**Two-axis wrist for a research humanoid**

**Who and why**
- Universities and public institutes buy our humanoid by tender. Their robots need a powered wrist that bends in pitch and yaw, between the arm's roll drive and the hand.
- Tenders ask for stated ratings, and for repair in the buyer's own lab.
- 3,000 a year, spares included. Mid-priced: cost counts, but not ahead of the ratings.

**Performance**
- Payload 3 kg at the hand's mounting face, hand included, arm level.
- Each axis: 1.7 N m continuous, 5 N m peak, 1,260°/s, at least 80° each way from straight.
- Free play at most 0.7° per axis.
- If power fails, the payload may sink, but no faster than 250°/s.

**Size and mass**
- At most 145 mm from the arm's end to the hand's face.
- Straight, it passes a 75 mm ring.
- At most 0.85 kg.

**Fits to**
- Arm: neck 44 h7, with two opposite lugs (46 mm over, 26 wide, 1.95 thick) at its tip and two keys, 2.5 and 2 mm. Four-pole connector on the axis.
- Hand: 40 mm locating boss, four M3 on a 34 mm circle, one 3 mm dowel, the same connector.
- Supply 46.8 V nominal, 54.6 V full; the arm can feed 7 A. The hand takes up to 1.5 A. RS-485 bus.

**Use**
- Dry labs, 5 to 35 °C, people close by.
- No cable outside that can snag. A soft edge round the hand's root, covering at least 10 mm of it.
- A technician with hand tools can change the wiring that flexes without opening a drive.

**Our means**
- Own machining, printing, electronics and assembly. Regular suppliers for sheet metal, forgings, castings, extrusions, plastics, rubber, gears, springs, heat treatment and coatings.

## Design

**What the wrist has to hold**

The payload sets the pitch axis. If the hand's face is about 90 mm from that axis, 3 kg held level asks 3 × 9.81 × 0.09 = 2.6 N m before the wrist's own weight. That is above the 1.7 N m continuous rating and below the 5 N m peak, so every millimetre of length costs holding time. Speed is the other half: 1,260°/s is 210 rpm at the joint.

**Two drives in the middle**

I first consider two motors in the forearm that push the hand through rods. With a 20 mm lever, 5 N m takes 250 N when straight. At 80° the lever has shrunk by cos 80°, and the same torque takes 1,440 N. The range rules this out.

So I put one rotary actuator on each axis, both in one central housing, with a forearm yoke and a hand yoke at right angles. The actuators are 44 mm across. Crossed at 46 mm between axes, their seats leave 2 mm of metal where they come closest. The hand's face is 41.5 mm beyond the yaw axis, so the reach from pitch is 87.5 mm.

Each yoke has two cheeks. A single cheek would save a bearing, but when the yaw drive gives its peak, 5 N m tries to tip the pitch joint. Two bearings 36 mm apart turn that into 5/0.036 = 139 N each. The second cheek also gives the cable a way through. I use a crossed roller bearing, 30 × 41 × 5 and rated 2.1 kN, at the output, and a 6703 at the idler side.

**Twenty-five to one in a 44 mm case**

A frameless motor of 40 × 10 mm gives 0.1 N m continuously and 0.28 N m at peak. At 25:1 and an assumed 85% efficiency the joint needs 1.7/(25 × 0.85) = 0.08 and 5/(25 × 0.85) = 0.235 N m. The rotor then turns at 5,250 rpm. With 0.056 N m/A its back-EMF peaks near 36 V, which leaves room under 46.8 V.

One planetary stage of 25:1 would need a ring with 24 times the sun's teeth: 288 teeth, or 144 mm at module 0.5. A strain-wave set has less play, but at its usual 50:1 the motor would have to run at 10,500 rpm, and it costs more. Two stages of 5:1 in one 48-tooth ring fit. Each has a 12-tooth sun and three 18-tooth planets.

The second sun carries 5/5 = 1 N m, or 1/(3 × 0.003) = 111 N per tooth. Over a 6 mm face that is 111/(6 × 0.5 × 0.22) = 170 MPa at the root, where case-hardened 16MnCr5 endures about 430. Pressure on the flanks is still to be worked out. The first stage carries less and is 4 mm wide. The ring is 42CrMo4, broached.

Only the planets are thinned, by 0.03 mm, and their bushes run with 0.03 mm. Both stages together give (0.03 + 0.03)/7.64 × 1.2 = 0.0094 rad, or 0.54°.

Ring gear, end shield and the bearing's outer ring are bonded in the 6061 case; a threaded retainer clamps them too. Four dowels back the ring's bond.

**Gripping the actuator without squeezing its bearing**

Each case lies in a half-round saddle under a half-round clamp cap. The seam stands 0.2 mm open, so the four M2.5 screws really squeeze. At 0.35 N m each gives about 0.35/(0.2 × 0.0025) = 700 N. With friction of 0.1 on both halves the grip holds 2 × 2,800 × 0.1 × 0.022 = 12 N m, against 5. The full lands lie at the end shield and near the back of the case, clear of the output bearing. A ridge on the case sets its place along the axis, and two lugs clock it.

At 3,000 housings, and 6,000 of each cap and yoke half, milling from solid wastes machine time. I die-cast them in A380 and machine seats, splits and holes. That asks for draft and cored pockets. The housing looks the same from both ends, so one set of cutting programs serves both joints, and the joints share every other casting. The castings are painted; seats stay bare.

**A cable through the idler**

A hollow actuator shaft can't take the cable: the sun's root is only 5 mm across. The harness goes through the idler cheek instead. An acetal liner with a 10 mm bore lets a 4 × 5.6 mm plug down to a socket on the driver board. From there the wires rise in an arch and run under a PC-ABS cover to the yoke's collar. About 30 mm of free length takes the twist (its life is to be tested), and a rib in the cover grips the sleeves beyond it.

To change this harness, the technician removes two cover screws and pulls three plugs. A link cable joins the two drivers through the housing's waist. It doesn't flex, and reaching it means taking off the idler half of each yoke and both idler caps.

Each driver limits itself to 2.2 A. With 1.5 A for the hand the most is 5.9 A, so a 6.3 A fuse sits on the arm board and a 2 A fuse on the hand board. One sensor reads a magnet on the rotor, and a second set reads a ring magnet in the idler stub; together they give the joint's angle at power-up.

**Collars that take the arm's neck**

The yokes split across the joint's axis, because a closed fork's stub could not get into its bearing. Their halves meet in a collar with a 44 H7 bore. With its screws slack it opens 2.6 mm, enough for the neck's lugs to pass into a groove. Tightened, it squeezes the neck, and the unequal keys allow one position only. I give the hand a turned 6061 flange with the same neck, so both yokes are alike. An EPDM cuff snaps over the flange's bead.

Bare, a yoke's throat would strike the other yoke's cheek at about 95°, metal on metal. So each yoke has two EPDM pads, 8 mm square and 3 mm thick, at the sides of its throat. They touch at about 92° and give 1.8 mm before the metal meets. They reach across the split but are glued to the drive half only, before it is fitted, so the yoke still opens.

**Putting it together**

The gear train is built and greased in the open on the output flange, then the motor is lowered over it. The link cable is threaded through the bare housing. Actuators, clamp caps, link plugs and idler caps follow, then the yoke halves, harnesses and covers. The hand flange slides into its open collar before that is tightened, and the cuff goes on last.

**Check against the brief**

- Payload 3 kg: missed for long holding, met for short lifts. With about 0.2 N m of own weight, pitch needs 3 × 9.81 × 0.0875 + 0.2 = 2.8 N m. It can hold about (1.7 − 0.2)/(9.81 × 0.0875) = 1.7 kg for long. At peak torque the centre of 3 kg may lie (5 − 0.2)/(3 × 9.81) = 0.163 m from the pitch axis, about 75 mm past the face, and no further. How long, the motor's heat decides; that needs a test. Before release I have to ask whether tenders may state 3 kg for short lifts only. If not, the pitch motor must give 2.8/(25 × 0.85) = 0.13 N m continuously instead of 0.1, from a longer stack that adds width and mass. How much is still to be worked out; the model has the 10 mm stack.
- Torque and speed: each met by the motor's figures, but not peak torque at full speed. That is 5 × 22 = 110 W, and a driver takes at most 2.2 × 46.8 = 103 W. If tenders want both at once, which I must ask, each driver needs over 110/(0.85 × 46.8) = 2.8 A. Two of them and the hand would then pass the arm's 7 A, so the drivers would have to share a limit. Continuous torque at 35 °C is to be tested.
- Range: met, 90° each way against 80°, limited by the controller, about 2° before the pads touch.
- Play: 0.54° of 0.7° worked out without tolerances, which may add 0.018 mm at most; to be added up, then tested.
- Sinking without power: to be tested. There is no brake; a switch shorts the winding, and I estimate under 200°/s against 250; the winding's resistance must confirm it.
- Length: met, 41.5 + 46 + 41.5 = 129 mm of 145.
- Ring of 75 mm: met. The housing's chamfered corners are widest, at 67.7 mm.
- Mass: my budget is 667 g; adding up the pieces gives nearer 0.76 kg. Over budget, under 0.85 kg, to be weighed.
- Arm and hand fits: met as drawn, but the connector is a stand-in until the make of the arm's own is known.
- Supply: met, 5.9 A at most of 7 A, and 100 V bridges for 54.6 V. RS-485 runs through to the hand.
- No outside cable: met, all runs inside. Wiring change: met, two screws and three plugs, drives shut.
- Repair in the buyer's lab: boards and whole drives unscrew, but gears are bonded in; whether that suffices is a question for the buyer.
- Soft edge: met, 11.5 mm past the hand's face against 10.
- Cost: not costed. Twelve hardened planets per wrist are the first place to look.

The weak spots are my own trades. Between yokes and housing there are no seals, only 0.5 mm running gaps, which suits dry labs and nothing wetter. There are no hard stops: unpowered, a yoke sinks until one of its pads meets the other yoke at about 92°. A finger caught there could still be crushed, so before release the force on a finger, driven and sinking, has to be tested. At 5 N m a finger 35 mm from the axis would be pressed with 5/0.035 = 143 N, where ISO/TS 15066 allows 140 N, so the controller must cut torque near the ends. The clamp cap has 0.6 mm of wall beside its front counterbores, and the larger key's hole leaves 0.85 mm to the hand's face. If the first won't fill, its counterbores must shrink; the second must be gauged after pressing.

design.py (build123d, millimetres) builds the pieces and their assembly, and ends with product, the parts list, where each made piece names the folder of its shop programs. Its other words: bodies: what moves as one, the first standing still; joins: how the copies of a body hold; joints: a tree, each at 0 in the pose drawn; couples: gears, screws, belts and cables; cables: drawn only; order: each copy with the way it comes from, and how far; show: about six seconds of the product at work; stands: false if it is held, hung or bolted down; mounted: what a wall, door or bench holds; part_of: the larger machine; yearly: how many are made in a year; spec: the ratings, loads, sizes and flows of such a product; drives: what moves each axis; tools: tool points with their payload. Part 1 of 2:

FILE: design.py
"""Two-axis wrist for a small humanoid: a forearm yoke, a housing with two 25:1 planetary actuators, and a hand yoke.

Both joints are built from the same pieces. Their sizes are given in the joint's frame:
Z along the joint's axis toward the idler cheek, X from the axis toward the yoke's collar.
"""
import functools
import math

from build123d import *


# Axes
AXIS_SPACING = 46
WAIST = AXIS_SPACING / 2
SWING = 90  # each way from straight
PITCH_POSE, YAW_POSE = -22.5, 1
DRAFT, CORE_DRAFT, END_DRAFT = 1, 2.5, 0.6  # die castings: outside, on cores, on the clamp cap's ends
CORE_R = 0.6  # rounds the cores' edges
SEAM = 0.2  # gap at the caps and covers
LEAD_IN = 0.3
CLEARANCE, TAP_DRILL = {2: 2.2, 2.5: 2.7, 3: 3.4}, {2: 1.6, 2.5: 2.05, 3: 2.5}  # holes for M2, M2.5 and M3
DOWEL_D, DOWEL_HOLE_D, DOWEL_SLIP_D, DOWEL_L = 2.01, 2, 2.03, 8  # 2 m6, and its reamed holes: to press lightly and to slip
KEY_PLAY = 0.04  # of a dowel that is a key, in its slot

# Housing, clamp caps and idler caps
LOBE_R, LOBE_IDLER, LOBE_DRIVE, LOBE_CHAMFER = 28, 20.5, -22.5, 3.5
LOBE_MIDDLE = (LOBE_IDLER + LOBE_DRIVE) / 2
WAIST_BLEND = 20
SADDLE_D, MOUTH_D = 44, 45  # the actuator's seat, 44 H7, and its wider ends
SADDLE_FRONT = -10  # the seat begins well behind the output bearing, which the clamp must not squeeze
CAP_FRONT = -15  # in the clamp cap the seat runs on past the front counterbores, and gives them a wall
UNDERCUT_D, UNDERCUT = 44.2, (-16.5, -10.5)  # there it is cut clear of the actuator
RIDGE_GROOVE_D, RIDGE_GROOVE = 46, (-8, -6)  # in saddle and clamp cap: it takes the actuator's ridge, and so places the joint along its axis
CAP_SEAT = 16.5
NOTCH_W, NOTCH_Y, NOTCH_DEPTH = 14, 23.5, 3  # the actuator's lugs clock it, and the cap's grip takes the torque
CLAMP_SCREW_Y, CLAMP_SCREW_PITCH, CLAMP_SCREW_SEAT, CLAMP_SCREW_L, CLAMP_THREAD = 25, 25, 4.2, 8, 4.5
CAP_SCREW_X, CAP_SCREW_Y, CAP_SCREW_SEAT, CAP_SCREW_L, CAP_THREAD = -6.7, 23.8, 17.8, 5, 4.5
COUNTERBORE_D = 5.4  # for M2.5 heads
POCKET_BANDS = ((-20.5, SADDLE_FRONT), (-4, 5.5), (8.5, 14.5))  # cored behind the saddles; the two lands between them grip the case at its end shield and at its back
POCKET_Y, POCKET_FLOOR = (-20, 20.8), 21.6
RELIEF_BANDS, RELIEF_Y, RELIEF_R, POCKET_CORNER = ((-18, SADDLE_FRONT), POCKET_BANDS[1], (POCKET_BANDS[2][0], 16)), (-21, 21), 26, 2.2  # the same in the clamp caps
LINK_WAY, LINK_MIDDLE = (7.5, 16), 12.75  # the square way between the two drivers, from and to, which the link cable's plug passes; and where that cable lies
CAP_ROOF, CAP_ROOM_D, SPIGOT_Z, SPIGOT_D, SPIGOT_GAP = 19, 40.6, 15, 43.96, 13
IDLER_BEARING, IDLER_Z, IDLER_BOSS_D, IDLER_LIP_D = (17, 23, 4), 15.8, 26.5, 21  # 6703
IDLER_SEAT_D = 23.03  # the outer ring is bonded, and the stub slides in the inner one

# Yokes
YOKE_R, THROAT, THROAT_R, COLLAR_END, COLLAR_CHAMFER = 30, 28.5, 5, 41.5, 5
YOKE_EDGE = (1.4, 0.9)  # chamfer round throat and cheeks: on the outside, on the inside
DRIVE_CHEEK, IDLER_CHEEK, CHEEK_HALF = 23, 21, 18  # the cheeks' inner faces, and half their width
STOP_PAD, STOP_PAD_X, STOP_PAD_Y = (8, 8, 1), 25.8, 24  # width, height and corners; its face, 3 before the throat; its middle. It meets the other yoke's cheek before the throat's edge does
COLLAR_SCREW, COLLAR_SCREW_SEAT, COLLAR_COUNTERBORE_D, COLLAR_SCREW_L, COLLAR_THREAD = (33, 26.5), 5, 5.9, 10, 6
COLLAR_BORE, COLLAR_GROOVE_D, COLLAR_GROOVE = 44, 46.4, (36, 38)  # 44 H7 grips the neck of the hand's flange or of the host's roll output, and the groove takes its two lugs
COLLAR_HEEL = 30.6  # the halves meet up to here; beyond, the split stands open by a seam, so that the screws squeeze the neck
COLLAR_OPEN = 2.6  # with its screws slack the collar opens so far, and the lugs pass; stub and dowels stay engaged
KEY_DOWELS, KEYWAY_R, KEYWAY_CORNER = {"idler": 2.5, "drive": 2}, 24.2, 0.8  # the neck's key in each half: unequal, so that it goes in one way round only
COLLAR_ROOM, COLLAR_ROOM_Y, COLLAR_ROOM_R = (COLLAR_HEEL, 37.7), 22.5, 27.3
COLLAR_DOWEL, DOWEL_DEPTH = (38.3, 25.4), 4.2
RIB_Y, RIB_T = 12, 2  # hold the collar's board, and back the lugs
FLANGE_SCREW_R, FLANGE_SCREWS, FLANGE_SCREW_SEAT, FLANGE_SCREW_L = 12, 6, 24.8, 5
FLANGE_DOWEL_D, FLANGE_DOWEL_FIT, FLANGE_DOWEL_ANGLES, CHEEK_DOWEL_DEPTH = 2.5, 0.02, (60, -60), 2.3
PILOT_D, PILOT_H, PILOT_PLAY, PILOT_BORE_DEPTH = 10, 1.5, 0.03, 2  # 10 H7 in the cheek takes the output flange's spigot
CHEEK_SEAT_D, CHEEK_POCKET_X, CHEEK_POCKET_Z = 30, (17.5, 26.5), 27
COVER_W, COVER_L = 24, 21  # width, and between the centres of its ends
COVER_SCREWS = ((-10, 25.7), (31, 27.4))  # x, and the height of the seat
COVER_COUNTERBORE_D, COVER_BOSS_D, COVER_BOSS_T, COVER_SCREW_L, COVER_THREADS = 4.2, 6.2, 1.1, 4, (4, 3.5)
COVER_SEAT, COVER_WALL, COVER_LEDGE, CHANNEL_FLOOR, WINDOW_HALF, FAR_BOSS_Z = 26.3, 1.4, 1.3, 23.2, 7, 20
RAMP_X, RAMP_Z = (27.5, 31.4), 20.2  # the channel's floor falls to the windows, so that the harness's flat plugs pass them on edge
FLUTE_W, FLUTE_DEPTH = 4.4, 0.5  # two flutes in the collar's front wall meet the channel's sides, and give the windows a square edge
STUB_D, LINER_D, LINER_BORE, LINER_FLANGE_D, LINER_FLANGE_T, LINER_MOUTH_R = 16.98, 12, 10, 14.4, 0.8, 1.2
COVER_RIB_T, GRIP_X, GRIP_SQUEEZE = 1, 26, 0.4  # one rib keeps the liner down, the other squeezes the wires' sleeves
RING_MAGNET, MAGNET_PLAY = (15, 12, 2), 0.2  # outside, bore, height; magnets are bonded in their pockets

# The hand's flange, from the collar's groove outward
RIM_D, RIM_T, RIM_W, NECK_D, HAND_FACE = 46, 1.95, 26, COLLAR_BORE, COLLAR_END - COLLAR_GROOVE[0]  # the rim is cut back to two lugs of that width
HAND_PILOT_D, HAND_PILOT_H, HAND_BORE, HAND_RECESS_T, HAND_SCREW_R, HAND_DOWEL_D = 40, 3, 28, 1, 17, 3
KEY_Z, KEY_L, KEY_DEPTH, KEY_FIT = 3.4, 6, 4.4, 0.01
CUFF_SEAT_D, CUFF_BEAD_D, CUFF_LIP = 42.4, 43.6, 1.5

# Cuff
CUFF_END, CUFF_D, CUFF_WALL, CUFF_RIBS, CUFF_RIB_PITCH = 53, 48, 2, 3, 1.6
STRAP_W, STRAP_FROM, STRAP_HIGH, STRAP_HEM = 5.5, 2, 0.8, 0.9

# Gearing: two stages of 5:1 in one ring
MODULE, PRESSURE_ANGLE, BACKLASH = 0.5, 20, 0.03  # only the planets are thinned
SUN_TEETH, PLANET_TEETH, RING_TEETH, SHIFT, PLANETS = 12, 18, 48, 0.3, 3
STAGE_RATIO = 1 + RING_TEETH / SUN_TEETH
PLANET_R = 7.64  # centre distance of the shifted sun and a planet
FIRST_WIDTH, SECOND_WIDTH, GEAR_GAP = 4, 6, 0.1
PIN_D, PIN_HOLE_D, OUTPUT_PIN_L, CARRIER_PIN_L = 2.99, 2.97, 9.8, 6  # rollers of the -0.01 gauge: the 3 f7 that the bushes ask
PLANET_BORE, BUSH_WALL = 4.5, 0.74  # 4.5 H7; pressed in, the bush has a bore of 3.02, and runs with 0.03 of play
FIRST_BUSH_L, SECOND_BUSH_L = 3, 5  # ISO 3547: one in the middle of each planet, short of both its faces
PLANET_SHIM, THRUST_WASHER = (3.1, 6, 0.2), (12, 26, 0.3)
CARRIER_D, CARRIER_T, SPLINE_FIT = 22, 2, 0.04
RING_D, RING_BORE, RING_FLANGE_T, RING_RECESS_D, RING_NOTCH_R = 28, 23.4, 2.2, 26.2, 18.5
RING_DOWEL_ANGLES, RING_DOWEL_L = (0, 90, 180, 270), 4
RING_HOLE_D, RING_HOLE_R = 4.2, 17.2  # lighten its flange

# Actuator, from the output to the board
OUTPUT_BEARING, RETAINER_T, RETAINER_BORE, RETAINER_THREAD = (30, 41, 5), 2, 36.4, (42, 0.5)
SPANNER_R, SPANNER_HOLE_D, THREAD_RELIEF = 19.5, 1.2, 0.8
NUT_D, NUT_T, NUT_THREAD, NUT_SPANNER_R = 35.6, 2.3, (30, 0.5), 16.4  # clamps the inner ring at any width; it runs close inside the retainer, and keeps the grease in
FLANGE_T, FLANGE_D, FLANGE_CUP_D, FLANGE_SHOULDER = 4.1, 30.01, 28.4, (32.6, 0.8)  # a light fit in the thin bearing, whose ring is also clamped
SPACER_T, SPACER_BORE, CASE_BORE, SLIP_D = 1.2, 37, 41.02, 40.98  # end shield, ring gear and outer ring are bonded in this bore with retaining compound
SHIELD_T, SHIELD_RIM_BORE, SHIELD_BOSS_D, SHIELD_LIP, SHIELD_SEAT_D = 1, 39, 12, (7.6, 0.7), 9.02
ROTOR_BEARING, WAVE_WASHER, ROTOR_SHIM = (4, 9, 4), (7, 8.8, 0.1, 1), (4.1, 5.6, 0.5)  # 684; washer: bore, outside, sheet, working height
STATOR_D, STATOR_BORE, STACK_L, SLOTS, SLOT_D, TOOTH_W = 40, 25.5, 10, 12, (27.4, 36.4), 3.4
WINDING_L, COIL_W, COIL_R = 2, 7.1, (13.9, 17.8)
ROTOR_D, ROTOR_BORE, POLES, WINDING_GAP = 24.7, 17, 14, 0.5
HUB_BORE, HUB_HOLE_D, HUB_SHOULDER, SHAFT_COLLAR_D, KNURL_D, SENSOR_MAGNET = 14, 3.48, (19, 0.7), 5, 3.5, (5, 2)
GLUE_GAP = 0.05  # for epoxy that bears 150 C
LUG_D, LUG_W, LUG_T, LUG_ROOT_R = 46.6, 13.8, 2.7, 1
RIDGE_D, RIDGE_PLAY = 45.6, 0.05
BACK_BORE, BACK_T, BACK_HOLE_D, POST_D, POST_H = 38, 1, 10, 4.5, 1.4
LEAD_SLOT_Y, LEAD_SLOT_L, LEAD_SLOT_W = 15.8, 11, 3.6  # takes the motor's terminal, and so clocks the stator
MOTOR_PIN_D, MOTOR_PIN_L, MOTOR_PINS, MOTOR_PIN_PITCH, MOTOR_SOCKET_H, MOTOR_HOLE_D = 0.76, 5, 5, 2.54, 2.8, 1.5  # the phases, with the thermistor's two pins between them
BOARD_D, BOARD_T, BOARD_SCREW_R, BOARD_SCREW_L = 41, 1, 11.5, 4
THERMAL_PAD, THERMAL_PAD_R, THERMAL_PAD_Y = (14, 8, 0.8), 1, 9.7  # the transistors, 0.9 high, squeeze it by 0.3

# Connectors and harness
SOCKET, PLUG, PLUG_OUT = (7.6, 6, 2), (5.5, 2.4, 1.4), 1  # Molex Pico-Lock: deep, how much wider than its row of poles, high
LINK_POLES, SUPPLY_POLES, SIGNAL_POLES = (4, 2), (2, 2), (2, 1.5)  # number and pitch; the two in the collar differ, so that they can't be swapped
LINK_SOCKET = (210, 14)  # angle, and radius of the mouth: it faces the link way, with 8 free for its plug
AXIS_SOCKET, AXIS_PLUG, AXIS_PLUG_Z, AXIS_PITCH, AXIS_SOCKET_TURN = (5.6, 7.1, 5.6), (4, 5.6, 5.2), 2.1, 2, 30  # 2 x 2 poles; it stands in the idler's bore, and is plugged through it
COLLAR_BOARD_X, COLLAR_BOARD_T, COLLAR_BOARD_W, COLLAR_BOARD_ENDS, COLLAR_BOARD_R = 32, 1.6, 21.2, (-9, 13), 0.6
EAR_H, COLLAR_SOCKET = 6, (5.2, 12.5)  # the board's ears lie in notches of the ribs; the mouths of its two flat sockets
SLEEVE, LINK_SLEEVE, SLEEVE_L = (3.8, 2.3, 0.5), (7.2, 2, 0.3), 2.5  # as they lie, flattened on their wires: wide, high, wall
ARCH, SLACK = (4.8, 4.2, 27), (13.5, 8, 25.6)  # the wires rise from the axis in one arch and bow out under the cover: 30 of free length take the joint's twist
WINDOW_Y, BEND_R = 4.8, 4.4  # their fixed way down into the collar
WINDOW_Z = CHANNEL_FLOOR + (SLEEVE[1] - GRIP_SQUEEZE) / 2
DROP_X = COLLAR_BOARD_X + COLLAR_BOARD_T + SOCKET[2] / 2

# Heights along the joint's axis
BEARING_Z = LOBE_DRIVE + RETAINER_T
NUT_RELIEF_Z = BEARING_Z - SEAM
SPACER_Z = BEARING_Z + OUTPUT_BEARING[2]
RING_FLANGE_Z = SPACER_Z + SPACER_T
FLANGE_FLOOR = -DRIVE_CHEEK + FLANGE_T
SECOND_Z = FLANGE_FLOOR + PLANET_SHIM[2] + GEAR_GAP
CARRIER_Z = SECOND_Z + SECOND_WIDTH + GEAR_GAP
FIRST_Z = CARRIER_Z + CARRIER_T + GEAR_GAP
THRUST_Z = FIRST_Z + FIRST_WIDTH + 2 * GEAR_GAP
SHIELD_Z = THRUST_Z + THRUST_WASHER[2]
FRONT_BEARING_Z = SHIELD_Z + SHIELD_LIP[1]
REAR_BEARING_Z = FRONT_BEARING_Z + ROTOR_BEARING[2] + WAVE_WASHER[3]
HUB_FLOOR = REAR_BEARING_Z + ROTOR_BEARING[2] + ROTOR_SHIM[2]
STACK_Z = SHIELD_Z + SHIELD_T + WINDING_GAP + WINDING_L
MAGNET_Z = STACK_Z + STACK_L + HUB_SHOULDER[1]
BACK_Z = STACK_Z + STACK_L + WINDING_L + WINDING_GAP
BOARD_Z = BACK_Z + BACK_T + POST_H
RING_DOWEL_Z = RING_FLANGE_Z + RING_FLANGE_T / 2

UP = (Align.CENTER, Align.CENTER, Align.MIN)
DOWN = (Align.CENTER, Align.CENTER, Align.MAX)
FAR = 100  # through everything
OTHER_JOINT = Location(Plane((-AXIS_SPACING, 0, 0), x_dir=(-1, 0, 0), z_dir=(0, -1, 0)))  # one joint's frame, seen from the other's


def polar(radius, angle):
    return radius * math.cos(math.radians(angle)), radius * math.sin(math.radians(angle))


def lean(height, angle):
    return height * math.tan(math.radians(angle))


def both_sides(x, y):
    return [(x, y), (x, -y)]


CLAMP_SCREWS = [(y, LOBE_MIDDLE + k * CLAMP_SCREW_PITCH / 2) for k in (1, -1) for y in (CLAMP_SCREW_Y, -CLAMP_SCREW_Y)]
CAP_SCREWS = both_sides(CAP_SCREW_X, CAP_SCREW_Y)
FLANGE_HOLES = [polar(FLANGE_SCREW_R, (k + 0.5) * 360 / FLANGE_SCREWS) for k in range(FLANGE_SCREWS)]
FLANGE_DOWELS = [polar(FLANGE_SCREW_R, a) for a in FLANGE_DOWEL_ANGLES]
PLANET_ANGLES = [k * 360 / PLANETS for k in range(PLANETS)]
PIN_HOLES = [polar(PLANET_R, a) for a in PLANET_ANGLES]
HAND_SCREWS = [polar(HAND_SCREW_R, 45 + 90 * k) for k in range(4)]
KEY_PLACES = [Rot(0, 0, a) * Pos(NECK_D / 2 - KEY_DEPTH, 0, KEY_Z) * Rot(0, 90, 0) for a in (90, 270)]  # toward the idler half and the drive half
BOARD_HOLE_ANGLES = (30, 150, 270)
BOARD_HOLES = [polar(BOARD_SCREW_R, a) for a in BOARD_HOLE_ANGLES]
RING_DOWEL_PLACES = [Rot(0, 0, a) * Pos(SADDLE_D / 2 - RING_DOWEL_L - GEAR_GAP, 0, RING_DOWEL_Z) * Rot(0, 90, 0) for a in RING_DOWEL_ANGLES]
RING_HOLES = [polar(RING_HOLE_R, 15 + 30 * k) for k in range(12)]
SPANNER_HOLES, NUT_HOLES = ([polar(radius, 45 + 90 * k) for k in range(4)] for radius in (SPANNER_R, NUT_SPANNER_R))
MOTOR_HOLES = [((k - MOTOR_PINS // 2) * MOTOR_PIN_PITCH, LEAD_SLOT_Y) for k in range(MOTOR_PINS)]


def half_section(*corners):
    """The sketch that a round piece is revolved from: (diameter, z) at each corner."""
    with BuildSketch(Plane.XZ) as section:
        with BuildLine():
            Polyline(*[(d / 2, z) for d, z in corners], close=True)
        make_face()
    return section.sketch


def ring(bore, outside, height, edge=0):
    with BuildPart() as part:
        Cylinder(outside / 2, height, align=UP)
        if bore:
            Cylinder(bore / 2, height, align=UP, mode=Mode.SUBTRACT)
        if edge:
            chamfer(part.edges().filter_by(GeomType.CIRCLE), edge)
    return part.part


def lugs(diameter, over, width):
    """The outline of a round piece with two opposite lugs."""
    with BuildSketch() as outline:
        Circle(over / 2)
        Rectangle(width, FAR, mode=Mode.INTERSECT)
        Circle(diameter / 2)
        fillet([v for v in outline.vertices() if abs(abs(v.X) - width / 2) < 0.01 and math.hypot(v.X, v.Y) < diameter / 2 + 0.01], LUG_ROOT_R)
    return outline.sketch


# Housing

FLANK_ANGLE = math.atan2(WAIST, LOBE_IDLER) - math.acos(LOBE_R / math.hypot(WAIST, LOBE_IDLER))
FLANK_START = (-LOBE_R * math.sin(FLANK_ANGLE), LOBE_R * math.cos(FLANK_ANGLE))


def lobe_outline():
    """A lobe seen along its axis: a round end, and two flanks that blend into the other lobe's end faces."""
    (x, y), end = FLANK_START, -AXIS_SPACING - 2 * LOBE_R
    with BuildSketch() as outline:
        with BuildLine():
            ThreePointArc((x, -y), (LOBE_R, 0), (x, y))
            for side, face in ((1, -LOBE_DRIVE), (-1, LOBE_IDLER)):
                knee = x - (y - face) / math.tan(FLANK_ANGLE)
                FilletPolyline((x, side * y), (knee, side * face), (end, side * face), radius=WAIST_BLEND)
            Line((end, -LOBE_DRIVE), (end, -LOBE_IDLER))
        make_face()
    return outline.sketch


@functools.cache
def skin():
    """The outside of housing and caps. One chamfer runs round both lobes, and on through the waist."""
    with BuildPart() as part:
        extrude(lobe_outline(), FAR, both=True)
        extrude(OTHER_JOINT * lobe_outline(), FAR, both=True, mode=Mode.INTERSECT)
        chamfer(part.edges() - part.edges().filter_by(Plane.YZ), LOBE_CHAMFER)
    return part.part


def saddle(stock=0, begins=SADDLE_FRONT):
    """The actuator's seat, with a wider mouth at each end."""
    bore, step = SADDLE_D - 2 * stock, (MOUTH_D - SADDLE_D) / 2 + stock
    front, back = begins - 1, CAP_SEAT
    with BuildPart() as room:
        revolve(half_section((0, LOBE_DRIVE - 1), (MOUTH_D, LOBE_DRIVE - 1), (MOUTH_D, front), (bore, front + step), (bore, back - step),
                             (MOUTH_D, back), (MOUTH_D, LOBE_IDLER + 1), (0, LOBE_IDLER + 1)), Axis.Z)
    return room.part


def ridge_groove():
    low, high = RIDGE_GROOVE
    return Pos(0, 0, low) * ring(0, RIDGE_GROOVE_D, high - low)


def undercut():
    low, high = UNDERCUT
    return Pos(0, 0, low) * ring(0, UNDERCUT_D, high - low)


def lug_notches(way):
    with BuildPart() as core:
        with BuildSketch(Plane.YZ.offset(-way * NOTCH_W / 2)):
            with Locations((0, LOBE_DRIVE)):
                Rectangle(2 * (NOTCH_Y + lean(NOTCH_W / 2, CORE_DRAFT)), 2 * (NOTCH_DEPTH + lean(NOTCH_W / 2, CORE_DRAFT)))
        extrude(amount=way * NOTCH_W, taper=CORE_DRAFT)
    return core.part


def pockets(bands, across, depth, within=FAR):
    """Cores that lighten a saddle or a cap, from the split along X."""
    with BuildPart() as cores:
        for low, high in bands:
            with BuildSketch(Plane.YZ.offset(-math.copysign(1, depth))) as mouth:
                with Locations((sum(across) / 2, (low + high) / 2)):
                    RectangleRounded(across[1] - across[0], high - low, POCKET_CORNER)
            extrude(mouth.sketch, depth + math.copysign(1, depth), taper=CORE_DRAFT)
        Cylinder(within, FAR, mode=Mode.INTERSECT)
        fillet([e for f in cores.faces() if f.normal_at().X * math.copysign(1, depth) > 0.5 for e in f.edges()], CORE_R)
    return cores.part


def link_way():
    near, far = LINK_WAY
    with BuildPart() as core:
        with BuildSketch(Plane.YZ.offset(-WAIST)):
            with Locations((-(near + far) / 2, near)):
                RectangleRounded(far - near, LOBE_IDLER - near, 1, align=(Align.CENTER, Align.MIN))
        extrude(amount=WAIST, taper=-CORE_DRAFT)
    return core.part


def saddle_cores(stock):
    return [saddle(stock), pockets(POCKET_BANDS, POCKET_Y, -POCKET_FLOOR), link_way(), lug_notches(-1)]


def cap_step(stock):
    """The step in the housing that the idler cap fills."""
    with BuildPart() as step:
        with BuildSketch(Plane.XZ):
            Polygon((1, CAP_SEAT + stock), (1, LOBE_R), (-WAIST + stock / 4, LOBE_R), (-WAIST + stock, CAP_SEAT + stock), align=None)
        extrude(amount=FAR, both=True)
    return step.part


def housing_blank(stock):
    """Stock is what a casting has over on the faces that are machined."""
    with BuildPart() as blank:
        add(skin())
        with Locations((-WAIST, 0, 0)):
            Box(AXIS_SPACING + 2 * stock, FAR, FAR, mode=Mode.INTERSECT)
        for joint in (Location(), OTHER_JOINT):
            add(joint * cap_step(stock), mode=Mode.SUBTRACT)
        with Locations((-WAIST, -CAP_SEAT - stock, CAP_SEAT + stock)):  # leaves no fin where the two steps cross
            Box(LOBE_CHAMFER, FAR, FAR, align=(Align.CENTER, Align.MAX, Align.MIN), mode=Mode.SUBTRACT)
    return blank.part


def make_housing():
    with BuildPart() as housing:
        add(housing_blank(0))
        for joint in (Location(), OTHER_JOINT):
            for core in (*saddle_cores(0), ridge_groove()):
                add(joint * core, mode=Mode.SUBTRACT)
            with Locations(joint * Plane.YZ.location), Locations(*CLAMP_SCREWS):
                Cylinder(2.5 / 2, CLAMP_THREAD, align=DOWN, mode=Mode.SUBTRACT)
                Cylinder(TAP_DRILL[2.5] / 2, CLAMP_THREAD + 0.7, align=DOWN, mode=Mode.SUBTRACT)
            with Locations(joint * Pos(0, 0, CAP_SEAT)), Locations(*CAP_SCREWS):
                Cylinder(2.5 / 2, CAP_THREAD, align=DOWN, mode=Mode.SUBTRACT)
                Cylinder(TAP_DRILL[2.5] / 2, CAP_THREAD + 0.7, align=DOWN, mode=Mode.SUBTRACT)
    return housing.part


def counterbores(plane, places, diameter, draft=CORE_DRAFT):
    """Cast counterbores that open along the plane's normal."""
    with BuildPart() as pins:
        with Locations(plane), Locations(*places):
            Cone(diameter / 2, diameter / 2 + lean(LOBE_R, draft), LOBE_R, align=UP)
    return pins.part


def clamp_cap_cores(stock):
    return [saddle(stock, CAP_FRONT), pockets(RELIEF_BANDS, RELIEF_Y, LOBE_R, RELIEF_R), lug_notches(1)]


def clamp_cap_pins():
    return counterbores(Plane.YZ.offset(CLAMP_SCREW_SEAT), CLAMP_SCREWS, COUNTERBORE_D, 1.5)


def clamp_cap_blank(stock):
    split, ends = SEAM - stock, lean(LOBE_R + 1, END_DRAFT)  # the split stands open by a seam, so that the screws squeeze the actuator
    with BuildPart() as blank:
        add(skin())
        with BuildSketch(Plane.XZ):
            Polygon((split, LOBE_DRIVE), (LOBE_R + 1, LOBE_DRIVE + ends), (LOBE_R + 1, LOBE_IDLER - ends), (split, LOBE_IDLER), align=None)
        extrude(amount=FAR, both=True, mode=Mode.INTERSECT)
    return blank.part


def make_clamp_cap():
    with BuildPart() as cap:
        add(clamp_cap_blank(0))
        for core in (*clamp_cap_cores(0), clamp_cap_pins(), ridge_groove(), undercut()):
            add(core, mode=Mode.SUBTRACT)
        with Locations(Plane.YZ), Locations(*CLAMP_SCREWS):
            Cylinder(CLEARANCE[2.5] / 2, CLAMP_SCREW_SEAT, align=UP, mode=Mode.SUBTRACT)
    return cap.part


def idler_cap_blank(stock):
    seat = CAP_SEAT - stock
    with BuildPart() as blank:
        add(skin())
        with BuildSketch(Plane.XY.offset(seat)):
            Circle(MOUTH_D / 2 - SEAM)
            Rectangle(WAIST - SEAM, FAR, align=(Align.MAX, Align.CENTER))
        extrude(amount=LOBE_IDLER - seat + 1, taper=DRAFT, mode=Mode.INTERSECT)
        revolve(half_section((0, SPIGOT_Z), (SPIGOT_D + stock, SPIGOT_Z), (SPIGOT_D + 1.5 * stock, seat), (0, seat)), Axis.Z)
    return blank.part


def idler_cap_pins():
    return counterbores(Plane.XY.offset(CAP_SCREW_SEAT), CAP_SCREWS, COUNTERBORE_D)


def idler_cap_room(stock):
    """The room over the driver board, round the bearing's boss; the spigot is open where the link cable leaves."""
    low, boss, floor = SPIGOT_Z - 1, IDLER_Z - stock, IDLER_Z + IDLER_BEARING[2] - stock
    bore, slope = IDLER_SEAT_D - 2 * stock, 2 * lean(4, CORE_DRAFT)
    with BuildPart() as room:
        revolve(half_section((0, low), (CAP_ROOM_D, low), (CAP_ROOM_D - slope, CAP_ROOF - 1), (CAP_ROOM_D - slope - 2, CAP_ROOF), (IDLER_BOSS_D + slope + 2, CAP_ROOF), (IDLER_BOSS_D + slope, CAP_ROOF - 1),
                             (IDLER_BOSS_D, boss), (bore, boss), (bore - slope * bool(stock), floor), (IDLER_LIP_D, floor), (IDLER_LIP_D - SEAM, LOBE_IDLER + 1), (0, LOBE_IDLER + 1)), Axis.Z)
        with Locations(Rot(0, 0, LINK_SOCKET[0]) * Pos(CAP_ROOM_D / 2 - 0.5, 0, CAP_SEAT + LEAD_IN)):
            Box(5, SPIGOT_GAP, CAP_SEAT - low, align=DOWN)
    return room.part


def make_idler_cap():
    with BuildPart() as cap:
        add(idler_cap_blank(0))
        add(idler_cap_room(0), mode=Mode.SUBTRACT)
        add(idler_cap_pins(), mode=Mode.SUBTRACT)
        with Locations((0, 0, CAP_SEAT)), Locations(*CAP_SCREWS):
            Cylinder(CLEARANCE[2.5] / 2, LOBE_IDLER, align=UP, mode=Mode.SUBTRACT)
        revolve(half_section((0, IDLER_Z), (IDLER_SEAT_D + 2 * LEAD_IN, IDLER_Z), (IDLER_SEAT_D, IDLER_Z + LEAD_IN), (0, IDLER_Z + LEAD_IN)), Axis.Z, mode=Mode.SUBTRACT)
    return cap.part


# Yokes: each half is drawn with its split on z = 0 and its cheek above

def capsule(radius, end=COLLAR_END, edge=0):
    """The upper half of the yoke's outer shape: a ball round the joint's axis that runs on into a cylinder."""
    with BuildPart() as part:
        with BuildSketch():
            with BuildLine():
                RadiusArc((-radius, 0), (0, radius), radius)
                Polyline((0, radius), *([(end - edge, radius)] if edge else []), (end, radius - edge), (end, 0), (-radius, 0))
            make_face()
        revolve(axis=Axis.X, revolution_arc=180)
    return part.part


def throat_room():
    """What lies between the cheeks. The dies part on its face."""
    root = DRIVE_CHEEK - THROAT_R
    with BuildPart() as room:
        with BuildSketch(Plane.XZ):
            with BuildLine():
                FilletPolyline((-FAR, DRIVE_CHEEK), (THROAT - lean(THROAT_R, DRAFT), DRIVE_CHEEK), (THROAT + lean(root + FAR, DRAFT), -FAR), radius=THROAT_R)
                Polyline((THROAT + lean(root + FAR, DRAFT), -FAR), (-FAR, -FAR), (-FAR, DRIVE_CHEEK))
            make_face()
        extrude(amount=FAR, both=True)
    return room.part


@functools.cache
def yoke_blank():
    with BuildPart() as blank:
        add(capsule(YOKE_R, edge=COLLAR_CHAMFER))
        add(throat_room(), mode=Mode.SUBTRACT)
        rim = [e for e in blank.edges(Select.NEW) if e.center().Z > 1]
    return blank.part.chamfer(*YOKE_EDGE, rim)


def collar_room(stock=0, flutes=False):
    """The core of the collar: its hollow, with two ribs across it, and the clamping bore. In the idler half two flutes lead up to the cable windows."""
    front, back = COLLAR_ROOM
    with BuildPart() as room:
        with BuildSketch() as hollow:
            with Locations(((front + back) / 2, 0)):
                Rectangle(back - front, 2 * COLLAR_ROOM_Y)
            with Locations(*both_sides(front, RIB_Y)):
                Rectangle(FAR, RIB_T, mode=Mode.SUBTRACT)
            fillet(hollow.vertices(), 2 * CORE_R)
        extrude(amount=YOKE_R, taper=DRAFT)
        if flutes:
            with BuildSketch():
                with Locations(*both_sides(front - FLUTE_DEPTH, WINDOW_HALF)):
                    RectangleRounded(back - front, FLUTE_W, 2 * CORE_R, align=(Align.MIN, Align.CENTER))
            extrude(amount=YOKE_R, taper=DRAFT)
        add(capsule(COLLAR_ROOM_R, back + 1, 3), mode=Mode.INTERSECT)
        with BuildPart():
            with BuildSketch():
                with Locations((COLLAR_GROOVE[0] + LEAD_IN, 0)):
                    Rectangle(FAR, FAR, align=(Align.MIN, Align.CENTER))
            extrude(amount=YOKE_R, taper=DRAFT)
            Cylinder(COLLAR_BORE / 2 - stock, FAR, rotation=(0, 90, 0), mode=Mode.INTERSECT)
    return room.part


def finish_collar(half, screw_hole, dowel_hole, key):
    """The split's relief, groove, lead-in, keyway, notches for the board and holes, which both halves have."""
    with BuildPart() as part:
        add(half)
        with Locations((COLLAR_HEEL, 0)):
            Box(FAR, FAR, SEAM, align=(Align.MIN, Align.CENTER, Align.CENTER), mode=Mode.SUBTRACT)
        with Locations(Plane.YZ.offset(COLLAR_GROOVE[0])):
            Cylinder(COLLAR_GROOVE_D / 2, COLLAR_GROOVE[1] - COLLAR_GROOVE[0], align=UP, mode=Mode.SUBTRACT)
        with Locations(Plane.YZ.offset(COLLAR_END)):
            Cone(COLLAR_BORE / 2, COLLAR_BORE / 2 + LEAD_IN, LEAD_IN, align=DOWN, mode=Mode.SUBTRACT)
        with BuildSketch(Plane.YZ.offset(COLLAR_GROOVE[1])):
            RectangleRounded(key + KEY_PLAY, 2 * KEYWAY_R, KEYWAY_CORNER)
        extrude(amount=COLLAR_END, mode=Mode.SUBTRACT)
        with Locations((COLLAR_BOARD_X + COLLAR_BOARD_T / 2, 0)):
            Box(COLLAR_BOARD_T + SEAM, 2 * (RIB_Y + RIB_T), EAR_H + SEAM, mode=Mode.SUBTRACT)
        with Locations(*both_sides(*COLLAR_SCREW)):
            for diameter, depth in screw_hole:
                Cylinder(diameter / 2, depth, align=UP, mode=Mode.SUBTRACT)
        with Locations(*both_sides(*COLLAR_DOWEL)):
            Cylinder(dowel_hole / 2, DOWEL_DEPTH, align=UP, mode=Mode.SUBTRACT)
    return part.part


def drive_half_pins():
    with BuildPart() as pins:
        add(counterbores(Plane.XY.offset(FLANGE_SCREW_SEAT), FLANGE_HOLES, COUNTERBORE_D - 0.4))
        add(counterbores(Plane.XY.offset(COLLAR_SCREW_SEAT), both_sides(*COLLAR_SCREW), COLLAR_COUNTERBORE_D, DRAFT))
    return pins.part


def drive_half_casting(stock=0):
    face = DRIVE_CHEEK - stock
    with BuildPart() as half:
        add(yoke_blank())
        if stock:
            revolve(half_section((0, face), (CHEEK_SEAT_D, face), (CHEEK_SEAT_D + stock, DRIVE_CHEEK), (0, DRIVE_CHEEK)), Axis.Z)
        revolve(half_section((0, face), (PILOT_D - 2 * LEAD_IN, face), (PILOT_D - 1, DRIVE_CHEEK + PILOT_BORE_DEPTH), (PILOT_D - 3, CHEEK_POCKET_Z), (0, CHEEK_POCKET_Z)), Axis.Z, mode=Mode.SUBTRACT)
        with BuildSketch(Plane.XY.offset(DRIVE_CHEEK - 1)):  # lightens the cheek's root
            with Locations((sum(CHEEK_POCKET_X) / 2, 0)):
                RectangleRounded(CHEEK_POCKET_X[1] - CHEEK_POCKET_X[0], CHEEK_HALF, 2)
        extrude(amount=CHEEK_POCKET_Z - DRIVE_CHEEK + 0.5, taper=2 * CORE_DRAFT, mode=Mode.SUBTRACT)
        fillet(half.edges(Select.LAST).group_by(Axis.Z)[-1], CORE_R)
        add(collar_room(stock), mode=Mode.SUBTRACT)
        add(drive_half_pins(), mode=Mode.SUBTRACT)
    return half.part


def make_drive_half():
    with BuildPart() as half:
        add(finish_collar(drive_half_casting(), [(CLEARANCE[3], COLLAR_SCREW_SEAT)], DOWEL_HOLE_D, KEY_DOWELS["drive"]))
        with Locations((0, 0, DRIVE_CHEEK)):
            Cylinder(PILOT_D / 2, PILOT_BORE_DEPTH, align=UP, mode=Mode.SUBTRACT)
            Cone(PILOT_D / 2 + LEAD_IN, PILOT_D / 2, LEAD_IN, align=UP, mode=Mode.SUBTRACT)
            with Locations(*FLANGE_HOLES):
                Cylinder(CLEARANCE[2.5] / 2, FLANGE_SCREW_SEAT, align=UP, mode=Mode.SUBTRACT)
            with Locations(*FLANGE_DOWELS):
                Cylinder((FLANGE_DOWEL_D + FLANGE_DOWEL_FIT) / 2, CHEEK_DOWEL_DEPTH, align=UP, mode=Mode.SUBTRACT)
    return half.part


def make_stop_pad():
    """It reaches across the yoke's split, but is glued to the drive half only."""
    with BuildPart() as pad:
        with BuildSketch(Plane.YZ.offset(STOP_PAD_X)):
            RectangleRounded(*STOP_PAD)
        extrude(amount=YOKE_R - STOP_PAD_X)
        for half in (Location(), FLIP):
            add(half * throat_room(), mode=Mode.INTERSECT)
    return pad.part


def cover_outline(z, grow=0):
    with BuildSketch(Plane.XY.offset(z)) as outline:
        SlotCenterPoint((COVER_L / 2, 0), (0, 0), COVER_W + 2 * grow)
    return outline.sketch


def cable_channel():
    """The cover's recess and the channel under it, which opens into the collar on both sides of the far screw."""
    (near, near_seat), (far, _) = COVER_SCREWS
    with BuildPart() as room:
        extrude(cover_outline(COVER_SEAT), YOKE_R, taper=-DRAFT)
        with BuildSketch(Plane.XY.offset(COVER_SEAT)):
            SlotCenterPoint((COVER_L / 2, 0), (0, 0), COVER_W - 2 * COVER_LEDGE)
            with Locations((far, 0)):
                Rectangle(COVER_W / 2, 2 * WINDOW_HALF)
            SlotCenterPoint((COVER_L / 2, 0), (0, 0), COVER_W - SEAM / 2, mode=Mode.INTERSECT)
            with Locations((near - 1, 0), (far + 1, 0)):
                SlotCenterToCenter(2, POST_D + 0.4, mode=Mode.SUBTRACT)
        extrude(amount=RAMP_Z - COVER_SEAT, taper=CORE_DRAFT)
        with BuildSketch(Plane.XZ):
            Polygon((-FAR, RAMP_Z), (RAMP_X[1], RAMP_Z), (RAMP_X[0], CHANNEL_FLOOR), (-FAR, CHANNEL_FLOOR), align=None)
        extrude(amount=FAR, both=True, mode=Mode.SUBTRACT)
        with BuildPart():  # lowered for the near screw
            extrude(cover_outline(near_seat - COVER_BOSS_T, -SEAM / 8), COVER_BOSS_T + 1)
            with Locations((near, 0, 0)):
                Cylinder(COVER_BOSS_D / 2 + 0.3, FAR, mode=Mode.INTERSECT)
    return room.part


def idler_half_casting(stock=0):
    tip, bore = IDLER_Z - stock, LINER_D - 2 * stock
    with BuildPart() as half:
        add(yoke_blank())
        with BuildSketch(Plane.XY.offset(DRIVE_CHEEK)):  # this cheek is the thicker one
            Circle(CHEEK_HALF)
            Rectangle(THROAT + 0.5, 2 * CHEEK_HALF, align=(Align.MIN, Align.CENTER))
        extrude(amount=IDLER_CHEEK - DRIVE_CHEEK, taper=CORE_DRAFT)
        revolve(half_section((0, tip), (STUB_D + 2 * stock, tip), (STUB_D + 3 * stock, IDLER_CHEEK), (0, IDLER_CHEEK)), Axis.Z)
        revolve(half_section((0, tip), (bore, tip), (bore - 2 * stock, COVER_SEAT), (0, COVER_SEAT)), Axis.Z, mode=Mode.SUBTRACT)
        with BuildPart(mode=Mode.SUBTRACT):
            add(collar_room(stock, flutes=True))
            with BuildSketch(Plane.XY.offset(FAR_BOSS_Z)):  # stays, for the cover's far screw
                with Locations((COVER_SCREWS[1][0], 0)):
                    SlotCenterToCenter(2 * COVER_LEDGE, POST_D + 0.6)
            extrude(amount=YOKE_R - FAR_BOSS_Z, taper=-CORE_DRAFT, mode=Mode.SUBTRACT)
        add(cable_channel(), mode=Mode.SUBTRACT)
    return half.part


def make_idler_half():
    with BuildPart() as half:
        add(finish_collar(idler_half_casting(), [(3, COLLAR_THREAD), (TAP_DRILL[3], COLLAR_THREAD + 0.8)], DOWEL_SLIP_D, KEY_DOWELS["idler"]))
        with Locations((0, 0, IDLER_Z)):
            Cylinder((RING_MAGNET[0] + MAGNET_PLAY) / 2, RING_MAGNET[2], align=UP, mode=Mode.SUBTRACT)
        revolve(half_section((STUB_D - 2 * LEAD_IN, IDLER_Z), (STUB_D, IDLER_Z), (STUB_D, IDLER_Z + LEAD_IN)), Axis.Z, mode=Mode.SUBTRACT)
        for (x, seat), depth in zip(COVER_SCREWS, COVER_THREADS):
            with Locations((x, 0, seat - COVER_BOSS_T)):
                Cylinder(2 / 2, depth, align=DOWN, mode=Mode.SUBTRACT)
                Cylinder(TAP_DRILL[2] / 2, depth + 0.7, align=DOWN, mode=Mode.SUBTRACT)
    return half.part


def cover_pins():
    """Counterbores, open toward the cover's ends."""
    with BuildPart() as pins:
        for x, seat in COVER_SCREWS:
            with BuildSketch(Plane.XY.offset(seat)):
                SlotCenterPoint((x + math.copysign(1, x), 0), (x, 0), COVER_COUNTERBORE_D)
            extrude(amount=YOKE_R - seat + 1, taper=-DRAFT)
    return pins.part


def cover_blank():
    with BuildPart() as blank:
        extrude(cover_outline(COVER_SEAT, -SEAM), YOKE_R - COVER_SEAT + 1, taper=END_DRAFT)
        add(capsule(YOKE_R), mode=Mode.INTERSECT)
    return blank.part


def make_cheek_cover():
    with BuildPart() as cover:
        add(cover_blank())
        with BuildPart(mode=Mode.SUBTRACT) as hollow:
            extrude(cover_outline(COVER_SEAT - 1, -COVER_WALL), YOKE_R - COVER_SEAT + 1, taper=DRAFT)
            add(capsule(YOKE_R - COVER_WALL), mode=Mode.INTERSECT)
            fillet(hollow.edges(Select.NEW), COVER_WALL / 4)
        with BuildPart():
            for x, seat in COVER_SCREWS:
                with Locations((x, 0, seat - COVER_BOSS_T)):
                    Cone(COVER_BOSS_D / 2, COVER_BOSS_D / 2 + 0.15, YOKE_R - seat + COVER_BOSS_T, align=UP)
            with BuildSketch(Plane.XY.offset(CHANNEL_FLOOR + LINER_FLANGE_T + SEAM)):  # over the liner's flange
                SlotCenterPoint((-LINER_FLANGE_D / 2 + 0.5, 0), (-LINER_FLANGE_D / 2 - 0.2, 0), COVER_RIB_T)
            with BuildSketch(Plane.XY.offset(CHANNEL_FLOOR + SLEEVE[1] - GRIP_SQUEEZE)):  # across the sleeves
                with Locations((GRIP_X, 0)):
                    SlotOverall(2 * (WINDOW_Y + SLEEVE[0] / 2) + 1, COVER_RIB_T, rotation=90)
            extrude(amount=YOKE_R - CHANNEL_FLOOR, taper=-END_DRAFT)
            add(capsule(YOKE_R - COVER_WALL / 2), mode=Mode.INTERSECT)
            extrude(cover_outline(0, -1.5 * SEAM), YOKE_R, mode=Mode.INTERSECT)
        add(cover_pins(), mode=Mode.SUBTRACT)
        with Locations(*[(x, 0) for x, _ in COVER_SCREWS]):
            Cylinder(CLEARANCE[2] / 2, FAR, mode=Mode.SUBTRACT)
    return cover.part


def make_cable_liner():
    top = CHANNEL_FLOOR + LINER_FLANGE_T
    with BuildPart() as liner:
        revolve(half_section((LINER_BORE + 0.2, IDLER_Z), (LINER_D - 2 * SEAM, IDLER_Z), (LINER_D - SEAM, CHANNEL_FLOOR), (LINER_FLANGE_D, CHANNEL_FLOOR),
                             (LINER_FLANGE_D, top), (LINER_BORE, top)), Axis.Z)
        fillet(liner.edges().filter_by(GeomType.CIRCLE).sort_by(SortBy.RADIUS)[0], LINER_MOUTH_R)  # the wires bend over it
    return liner.part


def make_hand_flange():
    """The hand bolts to its face by four M3 and a dowel, in a pilot of 40 H7."""
    lip, end = HAND_FACE + CUFF_LIP, HAND_FACE + HAND_PILOT_H
    with BuildPart() as flange:
        revolve(half_section((HAND_PILOT_D, 0), (RIM_D, 0), (RIM_D, RIM_T), (NECK_D, RIM_T), (NECK_D, HAND_FACE), (CUFF_SEAT_D, HAND_FACE), (CUFF_SEAT_D, lip), (CUFF_BEAD_D, lip),
                             (CUFF_BEAD_D, end - 2 * LEAD_IN), (CUFF_SEAT_D, end), (HAND_PILOT_D + 2 * LEAD_IN, end), (HAND_PILOT_D, end - LEAD_IN), (HAND_PILOT_D, HAND_FACE),
                             (HAND_BORE, HAND_FACE), (HAND_BORE, HAND_RECESS_T), (HAND_PILOT_D, HAND_RECESS_T)), Axis.Z)
        with BuildSketch():
            Circle(RIM_D)
            add(lugs(NECK_D, RIM_D, RIM_W), mode=Mode.SUBTRACT)
        extrude(amount=RIM_T, mode=Mode.SUBTRACT)
        for holes, diameter in ((HAND_SCREWS, 3), ([(HAND_SCREW_R, 0)], HAND_DOWEL_D)):
            with Locations(*holes):
                Cylinder(diameter / 2, FAR, mode=Mode.SUBTRACT)
        for place, key in zip(KEY_PLACES, KEY_DOWELS.values()):
            with Locations(place):
                Cylinder((key - KEY_FIT) / 2, KEY_L, align=UP, mode=Mode.SUBTRACT)
    return flange.part


def make_cuff():
    """The end of the hand's cuff, along Z from the collar."""
    bore, length = CUFF_D - 2 * CUFF_WALL, CUFF_END - COLLAR_END
    strap = length - STRAP_W / 2 - 0.5
    with BuildPart() as cuff:
        revolve(half_section((CUFF_SEAT_D - SEAM, 0), (CUFF_D, 0), (CUFF_D, length), (bore, length), (bore - 0.3, CUFF_LIP), (CUFF_SEAT_D - SEAM, CUFF_LIP)), Axis.Z)  # its lip is stretched over the flange's bead
        with Locations(*[(0, 0, (k + 0.5) * CUFF_RIB_PITCH) for k in range(CUFF_RIBS)]):
            Torus(CUFF_D / 2 - 0.1, CUFF_RIB_PITCH * 0.4)
        for width, over, under, mode in ((STRAP_W, STRAP_HIGH, -CUFF_WALL / 2, Mode.ADD), (STRAP_W - 2 * STRAP_HEM, 2 * STRAP_HIGH, STRAP_HIGH / 2, Mode.SUBTRACT)):
            with BuildPart(mode=mode):  # the tab of its strap, and the sunken panel inside the tab's hem
                with BuildSketch(Plane.XZ):
                    SlotCenterPoint((CUFF_D / 6, strap), (STRAP_FROM, strap), width)
                extrude(amount=CUFF_D)
                add(ring(CUFF_D + 2 * under, CUFF_D + 2 * over, length), mode=Mode.INTERSECT)
    return cuff.part


# Gears

def tooth_half_angle(teeth, shift, radius, backlash):
    """Half the angle that an involute tooth takes up at that radius."""
    alpha = math.radians(PRESSURE_ANGLE)
    beta = math.acos(min(MODULE * teeth / 2 * math.cos(alpha) / radius, 1))
    thick = MODULE * (math.pi / 2 + 2 * shift * math.tan(alpha)) - backlash
    return math.degrees(thick / (MODULE * teeth) + math.tan(alpha) - alpha - math.tan(beta) + beta)


def tip_d(teeth, shift=0):
    return MODULE * (teeth + 2 + 2 * shift)


def gear_outline(teeth, shift=0, backlash=0, root=None, tip=None, turn=0):
    """Involute teeth, the first on the X axis."""
    tip, root = (tip or tip_d(teeth, shift)) / 2, (root or tip_d(teeth, shift) - 4.5 * MODULE) / 2
    start = max(root, MODULE * teeth / 2 * math.cos(math.radians(PRESSURE_ANGLE)))
    flank = [(r, tooth_half_angle(teeth, shift, r, backlash)) for r in (start, (start + tip) / 2, tip)]
    pitch, edges = 360 / teeth, []
    for k in range(teeth):
        at = turn + k * pitch
        up, down = [polar(r, at - a) for r, a in flank], [polar(r, at + a) for r, a in flank[::-1]]
        foot = [polar(root, at + a) for a in (-flank[0][1], flank[0][1], pitch - flank[0][1])]
        edges += [Edge.make_three_point_arc(*up), Edge.make_line(up[-1], down[0]), Edge.make_three_point_arc(*down), Edge.make_line(*foot[1:])]
        if start > root:
            edges += [Edge.make_line(foot[0], up[0]), Edge.make_line(down[-1], foot[1])]
    return Face(Wire(edges))


def planet(width):
    with BuildPart() as gear:
        extrude(gear_outline(PLANET_TEETH, backlash=BACKLASH), width, dir=(0, 0, 1))
        Cylinder(PLANET_BORE / 2, width, align=UP, mode=Mode.SUBTRACT)
    return gear.part


def make_first_planet():
    return planet(FIRST_WIDTH)


def make_second_planet():
    return planet(SECOND_WIDTH)


SUN_L = CARRIER_Z + CARRIER_T - SECOND_Z


def make_second_sun():
    with BuildPart() as gear:
        extrude(gear_outline(SUN_TEETH, SHIFT), SUN_L, dir=(0, 0, 1))
    return gear.part


def carrier_spline():
    """The second sun's teeth are pressed into it."""
    return gear_outline(SUN_TEETH, SHIFT, SPLINE_FIT, tip_d(SUN_TEETH, SHIFT) - 4 * MODULE, tip_d(SUN_TEETH, SHIFT) + GEAR_GAP)


def make_first_carrier():
    with BuildPart() as carrier:
        Cylinder(CARRIER_D / 2, CARRIER_T, align=UP)
        extrude(carrier_spline(), CARRIER_T, dir=(0, 0, 1), mode=Mode.SUBTRACT)
        with Locations(*PIN_HOLES):
            Cylinder(PIN_HOLE_D / 2, CARRIER_T, align=UP, mode=Mode.SUBTRACT)
    return carrier.part


def ring_spaces():
    return gear_outline(RING_TEETH, SHIFT, 0, RING_BORE, tip_d(RING_TEETH, SHIFT) + MODULE / 2, 180 / RING_TEETH)


RING_END, RING_RECESS_Z = SHIELD_Z - GEAR_GAP / 2, THRUST_Z - GEAR_GAP


def make_ring_gear():
    back = RING_FLANGE_Z + RING_FLANGE_T
    with BuildPart() as gear:
        revolve(half_section((0, SECOND_Z), (RING_D, SECOND_Z), (RING_D, RING_FLANGE_Z), (SLIP_D, RING_FLANGE_Z), (SLIP_D, back - LEAD_IN), (SLIP_D - 2 * LEAD_IN, back), (RING_D, back),
                             (RING_D, RING_END), (RING_RECESS_D, RING_END), (RING_RECESS_D, RING_RECESS_Z), (0, RING_RECESS_Z)), Axis.Z)
        extrude(ring_spaces(), FAR, both=True, mode=Mode.SUBTRACT)
        with Locations(*RING_HOLES):
            Cylinder(RING_HOLE_D / 2, FAR, mode=Mode.SUBTRACT)
        with BuildSketch():  # the bond takes the torque, and four dowels through the case back it
            with PolarLocations(RING_NOTCH_R + 3, len(RING_DOWEL_ANGLES)):
                SlotCenterToCenter(6, DOWEL_HOLE_D + KEY_PLAY)
        extrude(amount=FAR, both=True, mode=Mode.SUBTRACT)
    return gear.part


SUN_FRONT, SUN_BACK, SHAFT_END = FIRST_Z + GEAR_GAP, SHIELD_Z - GEAR_GAP, MAGNET_Z - 0.2

def make_rotor_shaft():
    """The hub is pressed over its knurled end, down to the shoulder that sets the wave washer's height."""
    journal = ROTOR_BEARING[0]
    with BuildPart() as shaft:
        revolve(half_section((0, SUN_BACK), (SHAFT_COLLAR_D, SUN_BACK), (SHAFT_COLLAR_D, FRONT_BEARING_Z), (journal, FRONT_BEARING_Z), (journal, HUB_FLOOR),
                             (KNURL_D, HUB_FLOOR), (KNURL_D, SHAFT_END - LEAD_IN), (KNURL_D - 2 * LEAD_IN, SHAFT_END), (0, SHAFT_END)), Axis.Z)
        extrude(Pos(0, 0, SUN_FRONT) * gear_outline(SUN_TEETH, SHIFT), SUN_BACK - SUN_FRONT, dir=(0, 0, 1))
    return shaft.part


# Turned pieces of the actuator

RIDGE_FACES = (RIDGE_GROOVE[0] + RIDGE_PLAY / 2, RIDGE_GROOVE[1] - RIDGE_PLAY / 2)


def make_case():
    """Its back wall carries the board, and the idler cap serves as its rear cover."""
    thread, seat, stator = RETAINER_THREAD[0], CASE_BORE, STATOR_D + GLUE_GAP
    relief, back = BEARING_Z + THREAD_RELIEF, BACK_Z + BACK_T
    with BuildPart() as case:
        revolve(half_section((thread, LOBE_DRIVE), (SADDLE_D, LOBE_DRIVE), (SADDLE_D, back), (BACK_HOLE_D, back), (BACK_HOLE_D, BACK_Z), (BACK_BORE, BACK_Z), (BACK_BORE, STACK_Z + STACK_L),
                             (stator, STACK_Z + STACK_L), (stator, SHIELD_Z + SHIELD_T), (seat, SHIELD_Z + SHIELD_T), (seat, relief + LEAD_IN), (seat + 2 * LEAD_IN, relief), (thread, relief)), Axis.Z)
        front, rear = RIDGE_FACES
        revolve(half_section((SADDLE_D, front), (RIDGE_D - 2 * LEAD_IN, front), (RIDGE_D, front + LEAD_IN), (RIDGE_D, rear - LEAD_IN), (RIDGE_D - 2 * LEAD_IN, rear), (SADDLE_D, rear)), Axis.Z)
        with BuildSketch(Plane.XY.offset(LOBE_DRIVE)):
            add(lugs(SADDLE_D, LUG_D, LUG_W))
            Circle(thread / 2 + 0.5, mode=Mode.SUBTRACT)
        extrude(amount=LUG_T)
        with Locations((0, 0, back)), Locations(*BOARD_HOLES):
            Cylinder(POST_D / 2, POST_H, align=UP)
            Cylinder(2 / 2, 2 * POST_H + 1, mode=Mode.SUBTRACT)
        with BuildSketch(Plane.XY.offset(BACK_Z)):
            with Locations((0, LEAD_SLOT_Y)):
                SlotCenterToCenter(LEAD_SLOT_L, LEAD_SLOT_W)
        extrude(amount=BACK_T, mode=Mode.SUBTRACT)
        with Locations(*RING_DOWEL_PLACES):
            Cylinder(DOWEL_HOLE_D / 2, RING_DOWEL_L + 1, align=UP, mode=Mode.SUBTRACT)
    return case.part


def make_retainer():
    with BuildPart() as retainer:
        add(ring(RETAINER_BORE, RETAINER_THREAD[0], RETAINER_T))
        chamfer(retainer.edges().filter_by(GeomType.CIRCLE).group_by(SortBy.RADIUS)[-1], LEAD_IN)
        with Locations(*SPANNER_HOLES):
            Cylinder(SPANNER_HOLE_D / 2, FAR, mode=Mode.SUBTRACT)
    return retainer.part


def make_bearing_nut():
    with BuildPart() as nut:
        add(ring(NUT_THREAD[0], NUT_D, NUT_T))
        with Locations(*NUT_HOLES):
            Cylinder(SPANNER_HOLE_D / 2, FAR, mode=Mode.SUBTRACT)
    return nut.part


def make_spacer():
    return ring(SPACER_BORE, SLIP_D, SPACER_T)


def make_output_flange():
    face, end, spigot = -DRIVE_CHEEK, SPACER_Z + FLANGE_SHOULDER[1], PILOT_D - PILOT_PLAY
    thread, root, seat = NUT_THREAD[0], NUT_THREAD[0] - THREAD_RELIEF, NUT_RELIEF_Z + THREAD_RELIEF
    with BuildPart() as flange:
        revolve(half_section((0, face - PILOT_H), (spigot - 2 * LEAD_IN, face - PILOT_H), (spigot, face - PILOT_H + LEAD_IN), (spigot, face), (thread - 2 * LEAD_IN, face), (thread, face + LEAD_IN),
                             (thread, NUT_RELIEF_Z), (root, NUT_RELIEF_Z), (root, seat), (FLANGE_D, seat), (FLANGE_D, SPACER_Z), (FLANGE_SHOULDER[0], SPACER_Z), (FLANGE_SHOULDER[0], end),
                             (FLANGE_CUP_D, end), (FLANGE_CUP_D, FLANGE_FLOOR), (0, FLANGE_FLOOR)), Axis.Z)
        for holes, diameter in ((FLANGE_HOLES, 2.5), (FLANGE_DOWELS, FLANGE_DOWEL_D - FLANGE_DOWEL_FIT), (PIN_HOLES, PIN_HOLE_D)):
            with Locations(*holes):
                Cylinder(diameter / 2, FAR, mode=Mode.SUBTRACT)
    return flange.part


SHIELD_RIM_Z, SHIELD_END = RING_FLANGE_Z + RING_FLANGE_T, REAR_BEARING_Z + ROTOR_BEARING[2] - 0.2


def make_end_shield():
    back = SHIELD_Z + SHIELD_T
    with BuildPart() as shield:
        revolve(half_section((SHIELD_RIM_BORE, SHIELD_RIM_Z), (SLIP_D, SHIELD_RIM_Z), (SLIP_D, back), (SHIELD_BOSS_D, back), (SHIELD_BOSS_D, SHIELD_END), (SHIELD_SEAT_D + 2 * LEAD_IN, SHIELD_END),
                             (SHIELD_SEAT_D, SHIELD_END - LEAD_IN), (SHIELD_SEAT_D, FRONT_BEARING_Z), (SHIELD_LIP[0], FRONT_BEARING_Z), (SHIELD_LIP[0], SHIELD_Z), (SHIELD_RIM_BORE, SHIELD_Z)), Axis.Z)
    return shield.part


HUB_D, HUB_END, MAGNET_BOSS_D = ROTOR_BORE - 0.03, MAGNET_Z + SENSOR_MAGNET[1] - 0.5, SENSOR_MAGNET[0] + 2


def make_rotor_hub():
    shoulder, pocket = STACK_Z + STACK_L, SENSOR_MAGNET[0] + MAGNET_PLAY
    with BuildPart() as hub:
        revolve(half_section((HUB_BORE, STACK_Z), (HUB_D - 2 * LEAD_IN, STACK_Z), (HUB_D, STACK_Z + LEAD_IN), (HUB_D, shoulder), (HUB_SHOULDER[0], shoulder), (HUB_SHOULDER[0], MAGNET_Z), (MAGNET_BOSS_D, MAGNET_Z),
                             (MAGNET_BOSS_D, HUB_END), (pocket, HUB_END), (pocket, MAGNET_Z), (HUB_HOLE_D, MAGNET_Z), (HUB_HOLE_D, HUB_FLOOR), (HUB_BORE, HUB_FLOOR)), Axis.Z)
    return hub.part


def make_driver_board():
    with BuildPart() as board:
        Cylinder(BOARD_D / 2, BOARD_T, align=UP)
        for holes, diameter in ((BOARD_HOLES, CLEARANCE[2]), (MOTOR_HOLES, MOTOR_HOLE_D)):
            with Locations(*holes):
                Cylinder(diameter / 2, FAR, mode=Mode.SUBTRACT)
    return board.part


def collar_board():
    """Carries a collar's connector, its fuse and the harness's two flat sockets."""
    low, high = COLLAR_BOARD_ENDS
    with BuildPart() as board:
        with BuildSketch() as outline:
            with Locations((0, (low + high) / 2)):
                Rectangle(COLLAR_BOARD_W, high - low)
            Rectangle(2 * RIB_Y + RIB_T, EAR_H)
            fillet(outline.vertices(), COLLAR_BOARD_R)
        extrude(amount=COLLAR_BOARD_T)
    return board.part


def make_arm_board():
    return collar_board()


def make_hand_board():
    return collar_board()


def make_thermal_pad():
    with BuildPart() as pad:
        with BuildSketch():
            RectangleRounded(*THERMAL_PAD[:2], THERMAL_PAD_R)
        extrude(amount=THERMAL_PAD[2])
    return pad.part
